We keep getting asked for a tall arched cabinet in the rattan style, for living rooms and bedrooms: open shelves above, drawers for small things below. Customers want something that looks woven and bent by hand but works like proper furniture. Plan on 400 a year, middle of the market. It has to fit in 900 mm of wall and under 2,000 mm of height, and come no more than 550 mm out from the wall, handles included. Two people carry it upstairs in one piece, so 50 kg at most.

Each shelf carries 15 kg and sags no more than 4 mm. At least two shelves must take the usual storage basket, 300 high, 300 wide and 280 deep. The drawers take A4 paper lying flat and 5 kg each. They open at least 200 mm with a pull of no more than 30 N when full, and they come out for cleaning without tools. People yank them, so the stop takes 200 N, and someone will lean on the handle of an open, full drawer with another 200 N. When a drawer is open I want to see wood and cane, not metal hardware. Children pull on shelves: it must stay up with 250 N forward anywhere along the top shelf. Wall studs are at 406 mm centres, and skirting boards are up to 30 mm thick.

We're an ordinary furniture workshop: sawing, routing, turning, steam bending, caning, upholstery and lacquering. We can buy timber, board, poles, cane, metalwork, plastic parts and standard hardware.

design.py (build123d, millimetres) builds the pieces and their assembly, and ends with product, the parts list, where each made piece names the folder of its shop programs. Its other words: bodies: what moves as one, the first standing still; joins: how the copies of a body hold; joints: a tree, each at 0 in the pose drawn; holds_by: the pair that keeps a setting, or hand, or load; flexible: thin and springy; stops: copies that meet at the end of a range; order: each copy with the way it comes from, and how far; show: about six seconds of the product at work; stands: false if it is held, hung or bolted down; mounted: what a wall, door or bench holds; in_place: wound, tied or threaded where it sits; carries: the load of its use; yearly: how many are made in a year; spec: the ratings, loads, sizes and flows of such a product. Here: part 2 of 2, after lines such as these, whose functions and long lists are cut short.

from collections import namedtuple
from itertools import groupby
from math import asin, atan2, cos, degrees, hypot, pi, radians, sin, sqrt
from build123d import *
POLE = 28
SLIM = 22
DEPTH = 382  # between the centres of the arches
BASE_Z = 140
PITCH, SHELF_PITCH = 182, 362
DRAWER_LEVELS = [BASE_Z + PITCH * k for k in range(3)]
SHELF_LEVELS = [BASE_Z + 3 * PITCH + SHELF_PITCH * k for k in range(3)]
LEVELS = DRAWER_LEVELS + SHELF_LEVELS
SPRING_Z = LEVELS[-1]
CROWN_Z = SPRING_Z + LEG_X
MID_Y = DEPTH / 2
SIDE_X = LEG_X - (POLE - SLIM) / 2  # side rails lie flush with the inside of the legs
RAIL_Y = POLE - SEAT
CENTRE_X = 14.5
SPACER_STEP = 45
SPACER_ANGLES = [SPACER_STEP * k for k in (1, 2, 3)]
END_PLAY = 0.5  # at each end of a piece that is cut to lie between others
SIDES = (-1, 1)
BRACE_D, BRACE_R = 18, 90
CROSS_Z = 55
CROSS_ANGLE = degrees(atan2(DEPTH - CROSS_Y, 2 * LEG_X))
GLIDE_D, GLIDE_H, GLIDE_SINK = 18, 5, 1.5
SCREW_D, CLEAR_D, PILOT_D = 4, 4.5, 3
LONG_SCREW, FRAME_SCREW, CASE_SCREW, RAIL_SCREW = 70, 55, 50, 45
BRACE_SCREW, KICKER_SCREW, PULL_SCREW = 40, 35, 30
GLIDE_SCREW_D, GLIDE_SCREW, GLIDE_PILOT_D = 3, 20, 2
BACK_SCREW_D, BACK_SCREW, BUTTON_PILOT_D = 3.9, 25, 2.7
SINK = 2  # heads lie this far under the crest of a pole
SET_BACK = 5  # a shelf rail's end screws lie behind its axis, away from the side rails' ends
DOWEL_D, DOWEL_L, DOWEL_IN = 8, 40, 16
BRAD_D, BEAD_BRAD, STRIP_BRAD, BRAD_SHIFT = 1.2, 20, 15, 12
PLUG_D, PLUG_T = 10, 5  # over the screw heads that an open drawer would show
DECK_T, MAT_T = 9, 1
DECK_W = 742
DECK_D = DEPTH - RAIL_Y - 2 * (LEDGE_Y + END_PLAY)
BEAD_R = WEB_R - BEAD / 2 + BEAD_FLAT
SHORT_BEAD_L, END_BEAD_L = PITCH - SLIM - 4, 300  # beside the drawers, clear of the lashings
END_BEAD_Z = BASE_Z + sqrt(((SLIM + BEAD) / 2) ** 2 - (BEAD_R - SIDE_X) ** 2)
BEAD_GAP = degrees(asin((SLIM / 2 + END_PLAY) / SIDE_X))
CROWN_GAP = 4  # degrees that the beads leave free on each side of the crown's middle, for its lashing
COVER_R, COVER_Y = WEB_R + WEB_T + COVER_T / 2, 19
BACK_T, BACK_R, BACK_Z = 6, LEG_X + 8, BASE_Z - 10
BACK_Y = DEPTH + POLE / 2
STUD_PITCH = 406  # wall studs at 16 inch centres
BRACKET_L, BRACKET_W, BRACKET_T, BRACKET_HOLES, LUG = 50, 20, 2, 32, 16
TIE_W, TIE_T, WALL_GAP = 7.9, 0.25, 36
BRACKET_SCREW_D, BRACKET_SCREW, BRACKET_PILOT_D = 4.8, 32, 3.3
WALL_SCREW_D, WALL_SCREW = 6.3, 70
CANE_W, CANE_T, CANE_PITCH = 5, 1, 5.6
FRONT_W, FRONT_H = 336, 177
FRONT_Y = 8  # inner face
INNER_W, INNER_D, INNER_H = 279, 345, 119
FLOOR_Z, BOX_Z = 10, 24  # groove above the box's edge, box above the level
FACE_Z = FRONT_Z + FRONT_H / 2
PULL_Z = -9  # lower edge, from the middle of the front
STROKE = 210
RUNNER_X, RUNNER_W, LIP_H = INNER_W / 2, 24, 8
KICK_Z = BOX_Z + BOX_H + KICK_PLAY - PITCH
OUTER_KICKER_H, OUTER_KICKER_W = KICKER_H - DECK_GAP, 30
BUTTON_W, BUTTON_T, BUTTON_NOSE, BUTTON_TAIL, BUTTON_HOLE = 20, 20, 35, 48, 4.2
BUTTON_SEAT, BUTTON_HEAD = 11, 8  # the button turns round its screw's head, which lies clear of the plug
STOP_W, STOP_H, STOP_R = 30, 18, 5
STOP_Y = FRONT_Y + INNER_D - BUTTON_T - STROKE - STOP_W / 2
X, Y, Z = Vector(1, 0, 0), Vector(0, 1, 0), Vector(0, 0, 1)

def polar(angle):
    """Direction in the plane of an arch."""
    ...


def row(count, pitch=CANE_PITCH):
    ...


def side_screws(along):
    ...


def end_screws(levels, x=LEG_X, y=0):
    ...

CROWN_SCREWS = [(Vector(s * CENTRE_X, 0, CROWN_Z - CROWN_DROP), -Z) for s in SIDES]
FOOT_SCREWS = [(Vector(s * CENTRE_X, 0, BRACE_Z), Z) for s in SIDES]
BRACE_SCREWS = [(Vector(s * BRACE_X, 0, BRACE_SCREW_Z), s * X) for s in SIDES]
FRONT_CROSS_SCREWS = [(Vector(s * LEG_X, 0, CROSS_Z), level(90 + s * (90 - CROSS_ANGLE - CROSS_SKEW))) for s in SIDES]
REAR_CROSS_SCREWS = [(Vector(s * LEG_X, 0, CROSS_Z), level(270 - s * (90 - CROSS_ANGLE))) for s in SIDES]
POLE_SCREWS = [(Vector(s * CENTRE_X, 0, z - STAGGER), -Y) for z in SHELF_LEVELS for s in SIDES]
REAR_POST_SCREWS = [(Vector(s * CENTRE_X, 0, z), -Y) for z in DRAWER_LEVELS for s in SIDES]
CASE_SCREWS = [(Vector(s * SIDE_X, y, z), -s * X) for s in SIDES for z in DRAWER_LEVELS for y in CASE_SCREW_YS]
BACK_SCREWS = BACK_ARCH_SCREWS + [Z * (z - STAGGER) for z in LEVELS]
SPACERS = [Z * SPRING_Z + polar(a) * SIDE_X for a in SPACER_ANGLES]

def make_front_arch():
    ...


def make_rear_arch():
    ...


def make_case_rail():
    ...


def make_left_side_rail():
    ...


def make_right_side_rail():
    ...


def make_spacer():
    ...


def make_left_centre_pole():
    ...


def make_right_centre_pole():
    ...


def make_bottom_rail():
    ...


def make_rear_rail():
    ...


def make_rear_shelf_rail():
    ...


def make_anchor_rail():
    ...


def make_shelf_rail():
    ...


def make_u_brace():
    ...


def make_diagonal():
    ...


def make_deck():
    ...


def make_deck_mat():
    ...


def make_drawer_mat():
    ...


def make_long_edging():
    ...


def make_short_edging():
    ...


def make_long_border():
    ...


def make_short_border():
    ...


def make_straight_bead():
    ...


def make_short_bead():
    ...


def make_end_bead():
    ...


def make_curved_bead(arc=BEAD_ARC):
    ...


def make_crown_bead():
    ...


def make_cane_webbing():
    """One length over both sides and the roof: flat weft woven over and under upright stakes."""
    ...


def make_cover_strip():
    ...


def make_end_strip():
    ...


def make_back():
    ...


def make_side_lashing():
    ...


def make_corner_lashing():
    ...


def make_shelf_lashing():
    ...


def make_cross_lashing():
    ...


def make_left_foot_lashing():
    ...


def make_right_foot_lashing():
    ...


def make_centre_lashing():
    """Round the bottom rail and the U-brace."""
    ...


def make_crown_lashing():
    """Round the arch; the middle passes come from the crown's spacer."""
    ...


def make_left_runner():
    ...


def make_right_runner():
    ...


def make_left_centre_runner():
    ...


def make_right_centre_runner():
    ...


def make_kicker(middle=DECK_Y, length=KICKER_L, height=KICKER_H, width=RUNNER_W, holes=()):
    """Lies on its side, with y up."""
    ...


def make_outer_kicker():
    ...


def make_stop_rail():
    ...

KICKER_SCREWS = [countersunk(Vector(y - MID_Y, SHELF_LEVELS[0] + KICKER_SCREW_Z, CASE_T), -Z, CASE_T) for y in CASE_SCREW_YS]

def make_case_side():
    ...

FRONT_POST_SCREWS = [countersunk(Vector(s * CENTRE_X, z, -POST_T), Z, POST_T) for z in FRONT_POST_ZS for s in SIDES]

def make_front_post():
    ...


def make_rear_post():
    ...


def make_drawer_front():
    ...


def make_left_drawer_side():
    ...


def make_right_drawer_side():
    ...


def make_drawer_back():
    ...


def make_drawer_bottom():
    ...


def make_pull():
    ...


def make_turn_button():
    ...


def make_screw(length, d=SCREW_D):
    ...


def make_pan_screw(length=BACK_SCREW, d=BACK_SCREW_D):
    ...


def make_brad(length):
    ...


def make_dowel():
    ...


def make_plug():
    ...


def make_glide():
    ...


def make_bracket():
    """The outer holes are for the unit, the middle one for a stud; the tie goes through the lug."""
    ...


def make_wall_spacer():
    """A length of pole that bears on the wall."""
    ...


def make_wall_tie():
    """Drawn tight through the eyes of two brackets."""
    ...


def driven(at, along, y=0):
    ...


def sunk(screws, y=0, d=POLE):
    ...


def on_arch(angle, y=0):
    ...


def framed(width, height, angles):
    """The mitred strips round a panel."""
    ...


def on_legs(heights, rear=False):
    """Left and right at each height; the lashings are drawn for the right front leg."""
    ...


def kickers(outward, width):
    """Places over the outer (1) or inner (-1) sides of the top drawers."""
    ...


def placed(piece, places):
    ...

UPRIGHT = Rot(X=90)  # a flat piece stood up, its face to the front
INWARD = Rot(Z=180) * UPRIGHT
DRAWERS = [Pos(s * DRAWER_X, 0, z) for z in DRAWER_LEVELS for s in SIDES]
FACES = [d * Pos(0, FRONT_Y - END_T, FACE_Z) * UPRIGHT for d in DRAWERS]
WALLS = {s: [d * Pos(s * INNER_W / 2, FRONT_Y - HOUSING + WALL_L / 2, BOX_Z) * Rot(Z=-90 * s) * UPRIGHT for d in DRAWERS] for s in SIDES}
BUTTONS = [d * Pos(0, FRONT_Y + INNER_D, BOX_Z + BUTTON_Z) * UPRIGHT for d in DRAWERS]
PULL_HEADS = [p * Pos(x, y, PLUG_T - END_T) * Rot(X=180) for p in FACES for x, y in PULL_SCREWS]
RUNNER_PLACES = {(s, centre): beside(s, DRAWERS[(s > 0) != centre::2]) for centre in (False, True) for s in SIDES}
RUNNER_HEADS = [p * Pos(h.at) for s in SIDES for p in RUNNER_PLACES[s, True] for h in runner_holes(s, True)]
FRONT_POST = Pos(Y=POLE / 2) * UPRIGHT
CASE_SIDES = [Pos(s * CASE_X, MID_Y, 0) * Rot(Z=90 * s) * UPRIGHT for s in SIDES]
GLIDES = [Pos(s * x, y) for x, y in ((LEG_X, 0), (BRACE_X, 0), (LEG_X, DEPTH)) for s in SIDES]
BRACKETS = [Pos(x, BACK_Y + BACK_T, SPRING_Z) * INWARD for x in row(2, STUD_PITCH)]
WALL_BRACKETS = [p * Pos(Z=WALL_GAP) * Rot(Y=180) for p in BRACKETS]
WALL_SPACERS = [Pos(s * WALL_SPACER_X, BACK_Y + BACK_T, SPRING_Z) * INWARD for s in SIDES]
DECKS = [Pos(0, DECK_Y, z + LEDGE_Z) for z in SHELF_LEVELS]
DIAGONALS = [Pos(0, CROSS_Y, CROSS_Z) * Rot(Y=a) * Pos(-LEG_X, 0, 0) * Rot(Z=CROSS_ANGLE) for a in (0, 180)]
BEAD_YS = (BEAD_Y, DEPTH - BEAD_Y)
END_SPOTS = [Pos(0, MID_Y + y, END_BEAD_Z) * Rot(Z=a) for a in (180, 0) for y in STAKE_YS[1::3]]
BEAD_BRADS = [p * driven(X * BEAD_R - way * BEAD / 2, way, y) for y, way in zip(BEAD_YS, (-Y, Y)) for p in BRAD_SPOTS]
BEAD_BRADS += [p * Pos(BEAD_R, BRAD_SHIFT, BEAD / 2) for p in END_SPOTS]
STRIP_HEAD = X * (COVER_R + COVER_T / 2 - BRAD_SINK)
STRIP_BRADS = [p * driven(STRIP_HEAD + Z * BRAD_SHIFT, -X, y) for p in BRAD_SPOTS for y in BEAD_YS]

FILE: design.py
STRIP_BRADS += [p * driven(STRIP_HEAD, -X) for p in END_SPOTS]

if __name__ == "__main__":
    assembly = Compound(children=[
        Pos() * make_front_arch(),  # Front arch-1
        Pos(0, DEPTH, 0) * make_rear_arch(),  # Rear arch-1
        Pos(-CENTRE_X, 0, 0) * make_left_centre_pole(),  # Left centre pole-1
        Pos(CENTRE_X, 0, 0) * make_right_centre_pole(),  # Right centre pole-1

        Pos(0, 0, BASE_Z) * make_bottom_rail(),  # Bottom rail-1
        Pos() * make_u_brace(),  # U brace-1
        *placed(make_diagonal(), DIAGONALS),  # Diagonal
        *placed(make_case_rail(), [Pos(s * SIDE_X, MID_Y, z) * Rot(Z=90 - 90 * s) for s in SIDES for z in DRAWER_LEVELS]),  # Case rail
        *placed(make_left_side_rail(), [Pos(-SIDE_X, MID_Y, z) * Rot(Z=180) for z in SHELF_LEVELS]),  # Left side rail
        *placed(make_right_side_rail(), [Pos(SIDE_X, MID_Y, z) for z in SHELF_LEVELS]),  # Right side rail
        *placed(make_spacer(), [on_arch(a, MID_Y) * Pos(SIDE_X, 0, 0) for a in SPACER_ANGLES]),  # Spacer
        *placed(make_shelf_rail(), [Pos(0, RAIL_Y, z) for z in SHELF_LEVELS]),  # Shelf rail
        *placed(make_rear_rail(), [Pos(0, DEPTH, z) * Rot(Z=180) for z in DRAWER_LEVELS]),  # Rear rail
        *placed(make_rear_shelf_rail(), [Pos(0, DEPTH, z) * Rot(Z=180) for z in SHELF_LEVELS[:2]]),  # Rear shelf rail
        Pos(0, DEPTH, SPRING_Z) * Rot(Z=180) * make_anchor_rail(),  # Anchor rail-1
        *placed(make_case_side(), CASE_SIDES),  # Case side
        FRONT_POST * make_front_post(),  # Front post-1
        Pos(Y=DEPTH - POLE / 2) * INWARD * make_rear_post(),  # Rear post-1
        *placed(make_left_runner(), RUNNER_PLACES[-1, False]),  # Left runner
        *placed(make_right_runner(), RUNNER_PLACES[1, False]),  # Right runner
        *placed(make_left_centre_runner(), RUNNER_PLACES[-1, True]),  # Left centre runner
        *placed(make_right_centre_runner(), RUNNER_PLACES[1, True]),  # Right centre runner
        *placed(make_kicker(), kickers(-1, RUNNER_W)),  # Kicker
        *placed(make_outer_kicker(), kickers(1, OUTER_KICKER_W)),  # Outer kicker
        *placed(make_stop_rail(), [d * Pos(0, STOP_Y, PITCH + KICK_Z + STOP_H / 2) for d in DRAWERS]),  # Stop rail
        *placed(make_deck(), DECKS),  # Deck
        *placed(make_deck_mat(), [p * Pos(Z=DECK_T) for p in DECKS]),  # Deck mat
        *placed(make_long_edging(), [p * Pos(Z=DECK_T + MAT_T) * f for p in DECKS for f in framed(DECK_W, DECK_D, (0, 180))]),  # Long edging
        *placed(make_short_edging(), [p * Pos(Z=DECK_T + MAT_T) * f for p in DECKS for f in framed(DECK_W, DECK_D, (90, 270))]),  # Short edging
        *placed(make_straight_bead(), [Pos(s * BEAD_R, y, z + SLIM / 2 + END_PLAY) * Rot(Z=90 - 90 * s) for y in BEAD_YS for s in SIDES for z in SHELF_LEVELS[:2]]),  # Straight bead
        *placed(make_short_bead(), [Pos(s * BEAD_R, y, z + (PITCH - SHORT_BEAD_L) / 2) * Rot(Z=90 - 90 * s) for y in BEAD_YS for s in SIDES for z in DRAWER_LEVELS]),  # Short bead
        *placed(make_curved_bead(), [on_arch(a + BEAD_GAP, y) for y in BEAD_YS for a in (0, SPACER_ANGLES[2])]),  # Curved bead
        *placed(make_crown_bead(), [on_arch(a, y) for y in BEAD_YS for a in (SPACER_STEP + BEAD_GAP, 90 + CROWN_GAP)]),  # Crown bead
        *placed(make_end_bead(), [Pos(s * BEAD_R, MID_Y + s * END_BEAD_L / 2, END_BEAD_Z) * Rot(Z=90 - 90 * s) * UPRIGHT for s in SIDES]),  # End bead
        Pos(0, MID_Y, 0) * make_cane_webbing(),  # Cane webbing-1
        *placed(make_cover_strip(), [Pos(Y=y) for y in (COVER_Y, DEPTH - COVER_Y)]),  # Cover strip
        *placed(make_end_strip(), [Pos(s * COVER_R, MID_Y, END_BEAD_Z) for s in SIDES]),  # End strip
        Pos(0, BACK_Y, 0) * INWARD * make_back(),  # Back-1
        *placed(make_corner_lashing(), on_legs([BASE_Z]) + on_legs(LEVELS, rear=True)),  # Corner lashing
        *placed(make_side_lashing(), on_legs(DRAWER_LEVELS[1:])),  # Side lashing
        *placed(make_shelf_lashing(), on_legs(SHELF_LEVELS)),  # Shelf lashing
        on_legs([CROSS_Z])[0] * make_left_foot_lashing(),  # Left foot lashing-1
        on_legs([CROSS_Z])[1] * make_right_foot_lashing(),  # Right foot lashing-1
        *placed(make_cross_lashing(), [p * Rot(Z=-CROSS_ANGLE) for p in on_legs([CROSS_Z], rear=True)]),  # Cross lashing
        Pos(Z=BASE_Z) * Rot(Y=90) * make_centre_lashing(),  # Centre lashing-1
        Pos(Z=CROWN_Z) * Rot(Y=-90) * make_crown_lashing(),  # Crown lashing-1
        *placed(make_drawer_front(), [d * Pos(0, FRONT_Y, FACE_Z) * INWARD for d in DRAWERS]),  # Drawer front
        *placed(make_left_drawer_side(), WALLS[-1]),  # Left drawer side
        *placed(make_right_drawer_side(), WALLS[1]),  # Right drawer side
        *placed(make_drawer_back(), [d * Pos(0, FRONT_Y + INNER_D, BOX_Z) * UPRIGHT for d in DRAWERS]),  # Drawer back
        *placed(make_drawer_bottom(), [d * Pos(0, FRONT_Y + INNER_D / 2, BOX_Z + FLOOR_Z) for d in DRAWERS]),  # Drawer bottom
        *placed(make_drawer_mat(), FACES),  # Drawer mat
        *placed(make_long_border(), [p * Pos(Z=MAT_T) * f for p in FACES for f in framed(FRONT_W, FRONT_H, (0, 180))]),  # Long border
        *placed(make_short_border(), [p * Pos(Z=MAT_T) * f for p in FACES for f in framed(FRONT_W, FRONT_H, (90, 270))]),  # Short border
        *placed(make_pull(), [p * Pos(0, PULL_Z, MAT_T) for p in FACES]),  # Pull
        *placed(make_turn_button(), BUTTONS),  # Turn button
        *placed(make_screw(FRAME_SCREW), sunk(side_screws(Y)) + sunk(side_screws(-Y), DEPTH)),  # Side screw
        *placed(make_screw(FRAME_SCREW), sunk(end_screws(LEVELS), DEPTH) + sunk(end_screws([BASE_Z]))),  # End screw
        *placed(make_screw(FRAME_SCREW), sunk(FRONT_CROSS_SCREWS) + sunk(REAR_CROSS_SCREWS, DEPTH)),  # Diagonal screw
        *placed(make_screw(FRAME_SCREW), sunk(CROWN_SCREWS)),  # Crown screw
        *placed(make_screw(LONG_SCREW), sunk(FOOT_SCREWS, d=BRACE_D)),  # Long screw
        *placed(make_screw(BRACE_SCREW), sunk(BRACE_SCREWS, d=BRACE_D)),  # Brace screw
        *placed(make_screw(RAIL_SCREW), sunk(end_screws(SHELF_LEVELS, SIDE_X, SET_BACK), RAIL_Y, SLIM)),  # Rail screw
        *placed(make_screw(RAIL_SCREW), sunk(POLE_SCREWS, RAIL_Y)),  # Pole screw
        *placed(make_screw(PULL_SCREW), PULL_HEADS),  # Pull screw
        *placed(make_plug(), PULL_HEADS),  # Pull plug
        *placed(make_screw(CASE_SCREW), RUNNER_HEADS),  # Runner screw
        *placed(make_plug(), RUNNER_HEADS),  # Runner plug
        *placed(make_screw(CASE_SCREW), sunk(CASE_SCREWS, d=SLIM)),  # Case screw
        *placed(make_screw(KICKER_SCREW), [p * driven(h.at, h.along) for p in CASE_SIDES for h in KICKER_SCREWS]),  # Kicker screw

        *placed(make_screw(CASE_SCREW), [FRONT_POST * driven(h.at, h.along) for h in FRONT_POST_SCREWS] + sunk(REAR_POST_SCREWS, DEPTH)),  # Post screw
        *placed(make_pan_screw(), [p * Pos(Z=BUTTON_SEAT) for p in BUTTONS]),  # Button screw
        *placed(make_plug(), [p * Pos(Z=BUTTON_T - PLUG_T) for p in BUTTONS]),  # Button plug
        *placed(make_brad(BEAD_BRAD), BEAD_BRADS),  # Bead brad
        *placed(make_brad(STRIP_BRAD), STRIP_BRADS),  # Strip brad
        *placed(make_dowel(), [driven(at + way * (POLE / 2 - DOWEL_IN), -way, y) for y, way in ((0, Y), (DEPTH, -Y)) for at in SPACERS]),  # Dowel
        *placed(make_glide(), GLIDES),  # Glide
        *placed(make_screw(GLIDE_SCREW, GLIDE_SCREW_D), [p * driven(Z * GLIDE_SINK, Z) for p in GLIDES]),  # Glide screw
        *placed(make_pan_screw(), [driven(at, -Y, BACK_Y + BACK_T) for at in BACK_SCREWS]),  # Back screw
        *placed(make_bracket(), BRACKETS + WALL_BRACKETS),  # Bracket
        *placed(make_pan_screw(BRACKET_SCREW, BRACKET_SCREW_D), [p * Pos(x, 0, BRACKET_T) for p in BRACKETS for x in row(2, BRACKET_HOLES)]),  # Bracket screw
        *placed(make_pan_screw(WALL_SCREW, WALL_SCREW_D), [p * Pos(Z=BRACKET_T) for p in WALL_BRACKETS]),  # Wall screw
        *placed(make_wall_tie(), [Pos(x, BACK_Y + BACK_T + WALL_GAP / 2, SPRING_Z + (BRACKET_W - BRACKET_T) / 2) for x in row(2, STUD_PITCH)]),  # Wall tie
        *placed(make_wall_spacer(), WALL_SPACERS),  # Wall spacer
        *placed(make_screw(FRAME_SCREW), [p * Pos(Z=WALL_GAP - SINK) for p in WALL_SPACERS]),  # Spacer screw
    ])


def copies(piece, *numbers):
    return [f"{piece}-{n}" for n in numbers]


def upto(piece, count, first=1):
    return copies(piece, *range(first, count + 1))


def made(names, material, finish, **more):
    return {n: {"folder": n.lower().replace(" ", "_"), "material": material, "finish": finish, **more} for n in names.split(", ")}


def glued(ones, others):
    return [[a, b, "glue"] for a in ones for b in others]


def put(names, way, travel):
    return {"put": names, "from": list(way), "travel": travel}


def each_side(piece, count, travel, first=1):
    """Odd copies come from the left, even ones from the right."""
    return [put(copies(piece, *range(first + k, count + 1, 2)), s * X, travel) for k, s in enumerate(SIDES)]


def nailed(piece, places):
    """One step for each way that the brads are driven."""
    ways = [tuple(round(v, 4) + 0 for v in Plane(p).z_dir) for p in places]
    return [put([f"{piece}-{k + 1}" for k, w in enumerate(ways) if w == way], way, 30) for way in dict.fromkeys(ways)]


def lashed(lashing, collared, *others):
    """A lashing is wound round the pole that its collar lies on, and glued to the others."""
    return [[lashing, collared, "tie"]] + glued([lashing], others)


def drawer_parts(n):
    singles = ("Drawer front", "Drawer back", "Drawer bottom", "Left drawer side", "Right drawer side", "Drawer mat", "Pull", "Button screw")
    return [copies(piece, n) for piece in singles] + [copies(piece, 2 * n - 1, 2 * n) for piece in ("Long border", "Short border", "Pull screw", "Pull plug")]

def drawer_joins(n):
    front, back, bottom, left, right, mat, *_, long, short, _, plugs = drawer_parts(n)
    return glued(front + back + bottom, left + right) + glued(bottom, front + back) + glued(mat, front + long + short) + glued(plugs, front)


def drawer_steps(n):
    front, back, bottom, left, right, mat, pull, pivot, long, short, screws, plugs = drawer_parts(n)
    steps = [{"put": back}, put([f"Turn button-{n}"], -Y, 20), put(pivot, -Y, 40), put([f"Button plug-{n}"], -Y, 20), put(bottom, -Y, 20), put(left, -X, 20), put(right, X, 20), put(front, -Y, 20),
             put(mat, -Y, 20), put(long, -Y, 20), put(short, -Y, 20), put(pull, -Y, 30), put(screws, Y, 50), put(plugs, Y, 20)]
    # It goes in with its button turned aside, which lowers the nose under the stop rail
    return [{"group": f"drawer {n}", "steps": steps}, put([f"@drawer {n}"], -Y, 420)]


def shelf_steps(n):
    two = (2 * n - 1, 2 * n)
    steps = [{"put": [f"Deck-{n}"]}, put([f"Deck mat-{n}"], Z, 20), put(copies("Long edging", *two), Z, 20), put(copies("Short edging", *two), Z, 20)]
    if n == 1:
        steps += [put(upto("Kicker", 2), -Z, 30)]
    return [{"group": f"shelf {n}", "steps": steps}, {"put": [f"@shelf {n}"], "path": [[0, 0, 42 if n == 1 else 14], [0, 400, 0]]}]


SIX = range(1, 7)
FRONT, REAR = ["Front arch-1"], ["Rear arch-1"]
CENTRE_POLES = ["Left centre pole-1", "Right centre pole-1"]
SIDE_RAILS = upto("Case rail", 3) + upto("Left side rail", 3) + upto("Case rail", 6, 4) + upto("Right side rail", 3)
SHELF_RAILS = upto("Shelf rail", 3)
REAR_RAILS = upto("Rear rail", 3) + upto("Rear shelf rail", 2) + ["Anchor rail-1"]
DRAWER_RUNNERS = [[f"{hand} runner-{n}" for hand in hands] for n in (1, 2, 3) for hands in (("Left", "Right centre"), ("Left centre", "Right"))]
BEADS = {"Straight bead": 8, "Short bead": 12, "Curved bead": 4, "Crown bead": 4}  # half on each arch
LASHINGS = {"Corner lashing": 14, "Side lashing": 4, "Shelf lashing": 6, "Left foot lashing": 1, "Right foot lashing": 1, "Cross lashing": 2, "Centre lashing": 1, "Crown lashing": 1}
RATTAN, WOVEN, PLY, HONEY = "maple", "#dfba7e bamboo", "#dfc08c plywood", "#dcab6c beech"

product = {
    "name": "Arched rattan shelving unit with six drawers",
    "yearly": 400,
    "pieces": {
        **made("Front arch, Rear arch, Left centre pole, Right centre pole, U brace, Diagonal, Left side rail, Right side rail, Case rail, Spacer, Wall spacer", "bamboo", RATTAN),
        **made("Bottom rail, Shelf rail, Rear rail, Rear shelf rail, Anchor rail", "bamboo", RATTAN),
        **made("Long edging, Short edging, Long border, Short border, Cover strip, End strip, End bead, " + ", ".join(BEADS), "bamboo", RATTAN),
        **made("Back", "plywood", PLY),
        **made("Deck, Case side, Drawer front, Left drawer side, Right drawer side, Drawer back, Drawer bottom", "plywood", "plywood"),
        **made("Left runner, Right runner, Left centre runner, Right centre runner, Front post, Rear post, Kicker, Outer kicker, Stop rail, Turn button", "beech", "beech"),
        **made("Pull", "beech", HONEY),
        **{n: {"bought": f"rattan binding cane {CANE_W} x {CANE_T}, off the hank", "material": "bamboo", "finish": RATTAN, "flexible": True} for n in LASHINGS},
        **{n: {"bought": f"woven bamboo twill mat, {MAT_T} mm sheet", "material": "bamboo", "finish": WOVEN} for n in ("Deck mat", "Drawer mat")},
        "Cane webbing": {"bought": "close-woven cane webbing, 356 mm roll", "material": "bamboo", "finish": "#e2bc88 bamboo"},
        **{n: {"bought": f"WOOD {SCREW_D}x{FRAME_SCREW}"} for n in ("Side screw", "End screw", "Diagonal screw", "Crown screw", "Spacer screw")},
        "Long screw": {"bought": f"WOOD {SCREW_D}x{LONG_SCREW}"},
        "Brace screw": {"bought": f"WOOD {SCREW_D}x{BRACE_SCREW}"},
        **{n: {"bought": f"WOOD {SCREW_D}x{RAIL_SCREW}"} for n in ("Rail screw", "Pole screw")},
        "Pull screw": {"bought": f"WOOD {SCREW_D}x{PULL_SCREW}"},
        "Kicker screw": {"bought": f"WOOD {SCREW_D}x{KICKER_SCREW}"},
        **{n: {"bought": f"WOOD {SCREW_D}x{CASE_SCREW}"} for n in ("Runner screw", "Case screw", "Post screw")},
        **{n: {"bought": f"TAPPING {BACK_SCREW_D}x{BACK_SCREW}"} for n in ("Back screw", "Button screw")},
        "Bracket screw": {"bought": f"TAPPING {BRACKET_SCREW_D}x{BRACKET_SCREW}"},
        "Wall screw": {"bought": f"TAPPING {WALL_SCREW_D}x{WALL_SCREW}"},
        "Bracket": {"bought": f"steel bracket of a furniture anti-tip kit, {BRACKET_L} x {BRACKET_W}", "material": "steel DC01", "finish": "zinc steel"},
        "Wall tie": {"bought": f"self-locking stainless steel cable tie {TIE_W} x 200, 1100 N", "material": "stainless steel 304", "finish": "zinc steel"},
        **{n: {"bought": f"brad nail {BRAD_D} x {length}", "material": "mild steel S235", "finish": "zinc steel"} for n, length in (("Bead brad", BEAD_BRAD), ("Strip brad", STRIP_BRAD))},
        "Dowel": {"bought": f"beech dowel {DOWEL_D} x {DOWEL_L}", "material": "beech", "finish": "beech"},
        **{n: {"bought": f"beech plug {PLUG_D} x {PLUG_T}", "material": "beech", "finish": "beech"} for n in ("Pull plug", "Runner plug", "Button plug")},
        "Glide": {"bought": f"screw-on furniture glide {GLIDE_D} x {GLIDE_H}", "material": "PA6", "finish": "#e6d5b8 plastic"},
        "Glide screw": {"bought": f"WOOD {GLIDE_SCREW_D}x{GLIDE_SCREW}"},
    },
    "bodies": {
        "frame": FRONT,
        **{f"drawer {n}": sum(drawer_parts(n), []) for n in SIX},
        **{f"button {n}": [f"Turn button-{n}", f"Button plug-{n}"] for n in SIX},
    },
    "joins": [
        *glued(SIDE_RAILS + upto("Spacer", 3) + upto("Diagonal", 2), FRONT + REAR),
        *glued(CENTRE_POLES, FRONT + ["Bottom rail-1"] + SHELF_RAILS),
        *glued(["Bottom rail-1"], FRONT), *glued(REAR_RAILS, REAR), ["Diagonal-1", "Diagonal-2", "glue"],
        *[j for k in range(3) for j in glued([SHELF_RAILS[k]], SIDE_RAILS[k + 3::6])],
        *[j for n in SIX for j in glued([f"Dowel-{n}"], [f"Spacer-{(n - 1) % 3 + 1}", (FRONT + REAR)[n > 3]])],
        *glued(upto("Left runner", 3) + ["Outer kicker-1"], ["Case side-1"]), *glued(upto("Right runner", 3) + ["Outer kicker-2"], ["Case side-2"]),
        *glued(upto("Left centre runner", 3) + upto("Right centre runner", 3), ["Front post-1", "Rear post-1"]),
        *[j for n in range(1, 5) for j in glued([f"Stop rail-{n}"], DRAWER_RUNNERS[n + 1])],
        *glued(upto("Kicker", 2), ["Deck-1"]), *[j for n in (1, 2) for j in glued([f"Stop rail-{n + 4}"], [f"Kicker-{n}", f"Outer kicker-{n}"])],
        *[j for n in (1, 2, 3) for j in glued([f"Deck-{n}"], [SHELF_RAILS[n - 1], REAR_RAILS[n + 2], f"Deck mat-{n}"])],
        *[[f"{piece}-{n}", f"Deck mat-{(n + 1) // 2}", "glue"] for piece in ("Long edging", "Short edging") for n in SIX],
        # The webbing's edges are glued and nailed between beads and strips all round
        *[j for piece, n in BEADS.items() for j in glued(upto(piece, n // 2), FRONT) + glued(upto(piece, n, n // 2 + 1), REAR)],
        ["End bead-1", "Case rail-1", "glue"], ["End bead-2", "Case rail-4", "glue"],
        *glued(["Cane webbing-1"], upto("Cover strip", 2) + upto("End strip", 2) + upto("End bead", 2)),
        *[j for piece, n in BEADS.items() for j in glued(["Cane webbing-1"], upto(piece, n))],
        *[j for k in range(2) for j in lashed(f"Corner lashing-{k + 1}", "Bottom rail-1", *FRONT, SIDE_RAILS[6 * k])],
        *[j for k in range(12) for j in lashed(f"Corner lashing-{k + 3}", REAR_RAILS[k // 2], *REAR, SIDE_RAILS[k // 2 + k % 2 * 6])],
        *[j for k in range(4) for j in lashed(f"Side lashing-{k + 1}", SIDE_RAILS[1 + k // 2 + k % 2 * 6], *FRONT)],
        *[j for k in range(6) for j in lashed(f"Shelf lashing-{k + 1}", SHELF_RAILS[k // 2], *FRONT, SIDE_RAILS[3 + k // 2 + k % 2 * 6])],
        *lashed("Left foot lashing-1", "Diagonal-1", *FRONT, "U brace-1"), *lashed("Right foot lashing-1", "Diagonal-2", *FRONT, "U brace-1"),
        *lashed("Cross lashing-1", "Diagonal-2", *REAR), *lashed("Cross lashing-2", "Diagonal-1", *REAR),
        *lashed("Centre lashing-1", *CENTRE_POLES, "Bottom rail-1", "U brace-1"), *lashed("Crown lashing-1", *CENTRE_POLES, *FRONT, "Spacer-2"),
        *[[f"Wall tie-{n}", f"Bracket-{k}", "linked"] for n in (1, 2) for k in (n, n + 2)],
        *[j for n in SIX for j in drawer_joins(n)],
        *[[f"Button plug-{n}", f"Turn button-{n}", "glue"] for n in SIX],
        *[[f"Runner plug-{k + 1}", f"{('Left', 'Right')[k // 6]} centre runner-{k % 6 // 2 + 1}", "glue"] for k in range(12)],
        *glued(upto("Wall spacer", 2), ["Back-1"]),
    ],
    "joints": [
        *[{"name": f"drawer {n}", "type": "slide", "on": "frame", "moves": f"drawer {n}", "at": list(FACES[n - 1].position),
           "axis": [0, -1, 0], "range": [0, STROKE]} for n in SIX],
        # A button is turned a quarter aside, from inside its drawer, to take that out; its screw holds it snug on the back
        *[{"name": f"button {n}", "type": "hinge", "on": f"drawer {n}", "moves": f"button {n}", "at": list(BUTTONS[n - 1].position),
           "axis": [0, 1, 0], "holds_by": [f"Drawer back-{n}", f"Turn button-{n}"]} for n in SIX],
    ],
    "stops": [
        *[{"joint": f"drawer {n}", "at": 0, "between": [f"Drawer front-{n}", DRAWER_RUNNERS[n - 1][1]]} for n in SIX],
        *[{"joint": f"drawer {n}", "at": STROKE, "between": [f"Turn button-{n}", f"Stop rail-{n}"]} for n in SIX],
    ],
    "order": [
        {"put": FRONT},
        put(CENTRE_POLES, -Z, 1800), put(upto("Crown screw", 2), Z, 70),
        put(["Bottom rail-1"], -Z, 160), *each_side("End screw", 14, 70, 13),
        put(["U brace-1"], -Z, 130), put(upto("Long screw", 2), -Z, 90), put(["Brace screw-1"], X, 50), put(["Brace screw-2"], -X, 50),
        put(SIDE_RAILS, Y, 40), put(upto("Side screw", 12), -Y, 70),
        put(upto("Dowel", 3), Y, 30), put(upto("Spacer", 3), Y, 40), put(upto("Dowel", 6, 4), Y, 40),
        put(SHELF_RAILS, Y, 400), put(upto("Rail screw", 3), -X, 60), put(upto("Rail screw", 6, 4), X, 60), put(upto("Pole screw", 6), Y, 50),
        {"group": "case", "steps": [
            {"put": ["Front post-1"]}, put(upto("Right centre runner", 3), -X, 30), put(upto("Left centre runner", 3), X, 30), put(["Rear post-1"], Y, 40),
            put(upto("Runner screw", 6), X, 60), put(upto("Runner screw", 12, 7), -X, 60), put(upto("Runner plug", 6), X, 20), put(upto("Runner plug", 12, 7), -X, 20), put(upto("Stop rail", 4), -Z, 30),
            put(upto("Left runner", 3)[1:], -X, 30), put(upto("Right runner", 3)[1:], X, 30), put(["Case side-1"], -X, 20), put(["Case side-2"], X, 20),
            put(["Left runner-1", "Outer kicker-1"], X, 20), put(["Right runner-1", "Outer kicker-2"], -X, 20),
            put(upto("Kicker screw", 2), -X, 40), put(upto("Kicker screw", 4, 3), X, 40)]},
        put(["@case"], Y, 400), put(upto("Post screw", 4), Y, 60), put(upto("Case screw", 6), -X, 60), put(upto("Case screw", 12, 7), X, 60),
        {"group": "rear frame", "steps": [{"put": REAR}, put(REAR_RAILS, -Z, 1450), put(upto("End screw", 6), -X, 70), put(upto("End screw", 12, 7), X, 70)]},
        put(["@rear frame"], Y, 60), put(upto("Side screw", 24, 13), Y, 70), put(upto("Post screw", 10, 5), Y, 60),
        {"group": "cross", "steps": [{"put": ["Diagonal-1"]}, put(["Diagonal-2"], Z, 40)]}, put(["@cross"], -Z, 90),
        *[put([f"Diagonal screw-{k + 1}"], -along, 70) for k, (_, along) in enumerate(FRONT_CROSS_SCREWS + REAR_CROSS_SCREWS)],
        {"put": [lashing for piece, count in LASHINGS.items() for lashing in upto(piece, count)], "in_place": "wound"},
        *[step for n in (1, 2, 3) for step in shelf_steps(n)], put(copies("Stop rail", 5, 6), -Z, 30),
        put(copies("Straight bead", 1, 2, 5, 6) + copies("Short bead", 1, 2, 3, 7, 8, 9) + ["End bead-1"], -X, 30),
        put(copies("Straight bead", 3, 4, 7, 8) + copies("Short bead", 4, 5, 6, 10, 11, 12) + ["End bead-2"], X, 30),
        *[put(copies(piece, n, n + 2), polar(SPACER_STEP * (k + 0.5)), 60) for k, (piece, n) in enumerate([("Curved bead", 1), ("Crown bead", 1), ("Crown bead", 2), ("Curved bead", 2)])],
        *nailed("Bead brad", BEAD_BRADS),
        put(["Cane webbing-1"], Z, 1700), put(upto("Cover strip", 2), Z, 1700), *each_side("End strip", 2, 20), *nailed("Strip brad", STRIP_BRADS),
        # Frame and drawers are sanded and lacquered, and the runners waxed, before the drawers go in
        *[step for n in SIX for step in drawer_steps(n)],
        put(["Back-1"], Y, 20), put(upto("Back screw", len(BACK_SCREWS)), Y, 40), put(upto("Bracket", 2), Y, 20), put(upto("Bracket screw", 4), Y, 40),
        put(upto("Wall spacer", 2), Y, 20), put(upto("Spacer screw", 2), Y, 70),
        put(upto("Glide", 6), -Z, 30), put(upto("Glide screw", 6), -Z, 30),
        # The owner screws the other two brackets to the studs, sets the unit before them, and draws the ties tight from its sides
        *[{"group": f"wall {n}", "steps": [{"put": [f"Bracket-{n + 2}"]}, put([f"Wall screw-{n}"], -Y, 80)]} for n in (1, 2)],
        *[put([f"@wall {n}"], Y, 40) for n in (1, 2)], {"put": upto("Wall tie", 2), "in_place": "threaded"},
    ],
    "show": [
        {"move": {"drawer 5": STROKE}, "seconds": 1.2},
        {"move": {"drawer 5": 0, "drawer 4": STROKE}, "seconds": 1.2},
        {"move": {"drawer 4": 0, "drawer 1": STROKE, "drawer 6": STROKE / 2}, "seconds": 1.2},
        {"move": {"drawer 1": 0, "drawer 6": 0, "drawer 2": STROKE, "drawer 3": STROKE / 2}, "seconds": 1.2},
        {"move": {"drawer 2": 0, "drawer 3": 0}, "seconds": 1.2},
    ],
    "carries": [
        *[{"on": [f"Deck mat-{n}"], "newtons": 150} for n in (1, 2, 3)],
        {"on": upto("Drawer bottom", 6), "newtons": 6 * 50},
    ],
    # It stands on its glides, and open drawers would tip it: in use it is tied to the wall
    "stands": False,
    "mounted": copies("Bracket", 3, 4) + upto("Wall screw", 2),
    "spec": {"size": [800, None, 1811], "grams": 44000, "loads": [{"joint": "drawer 5", "newtons": 200}]},
}
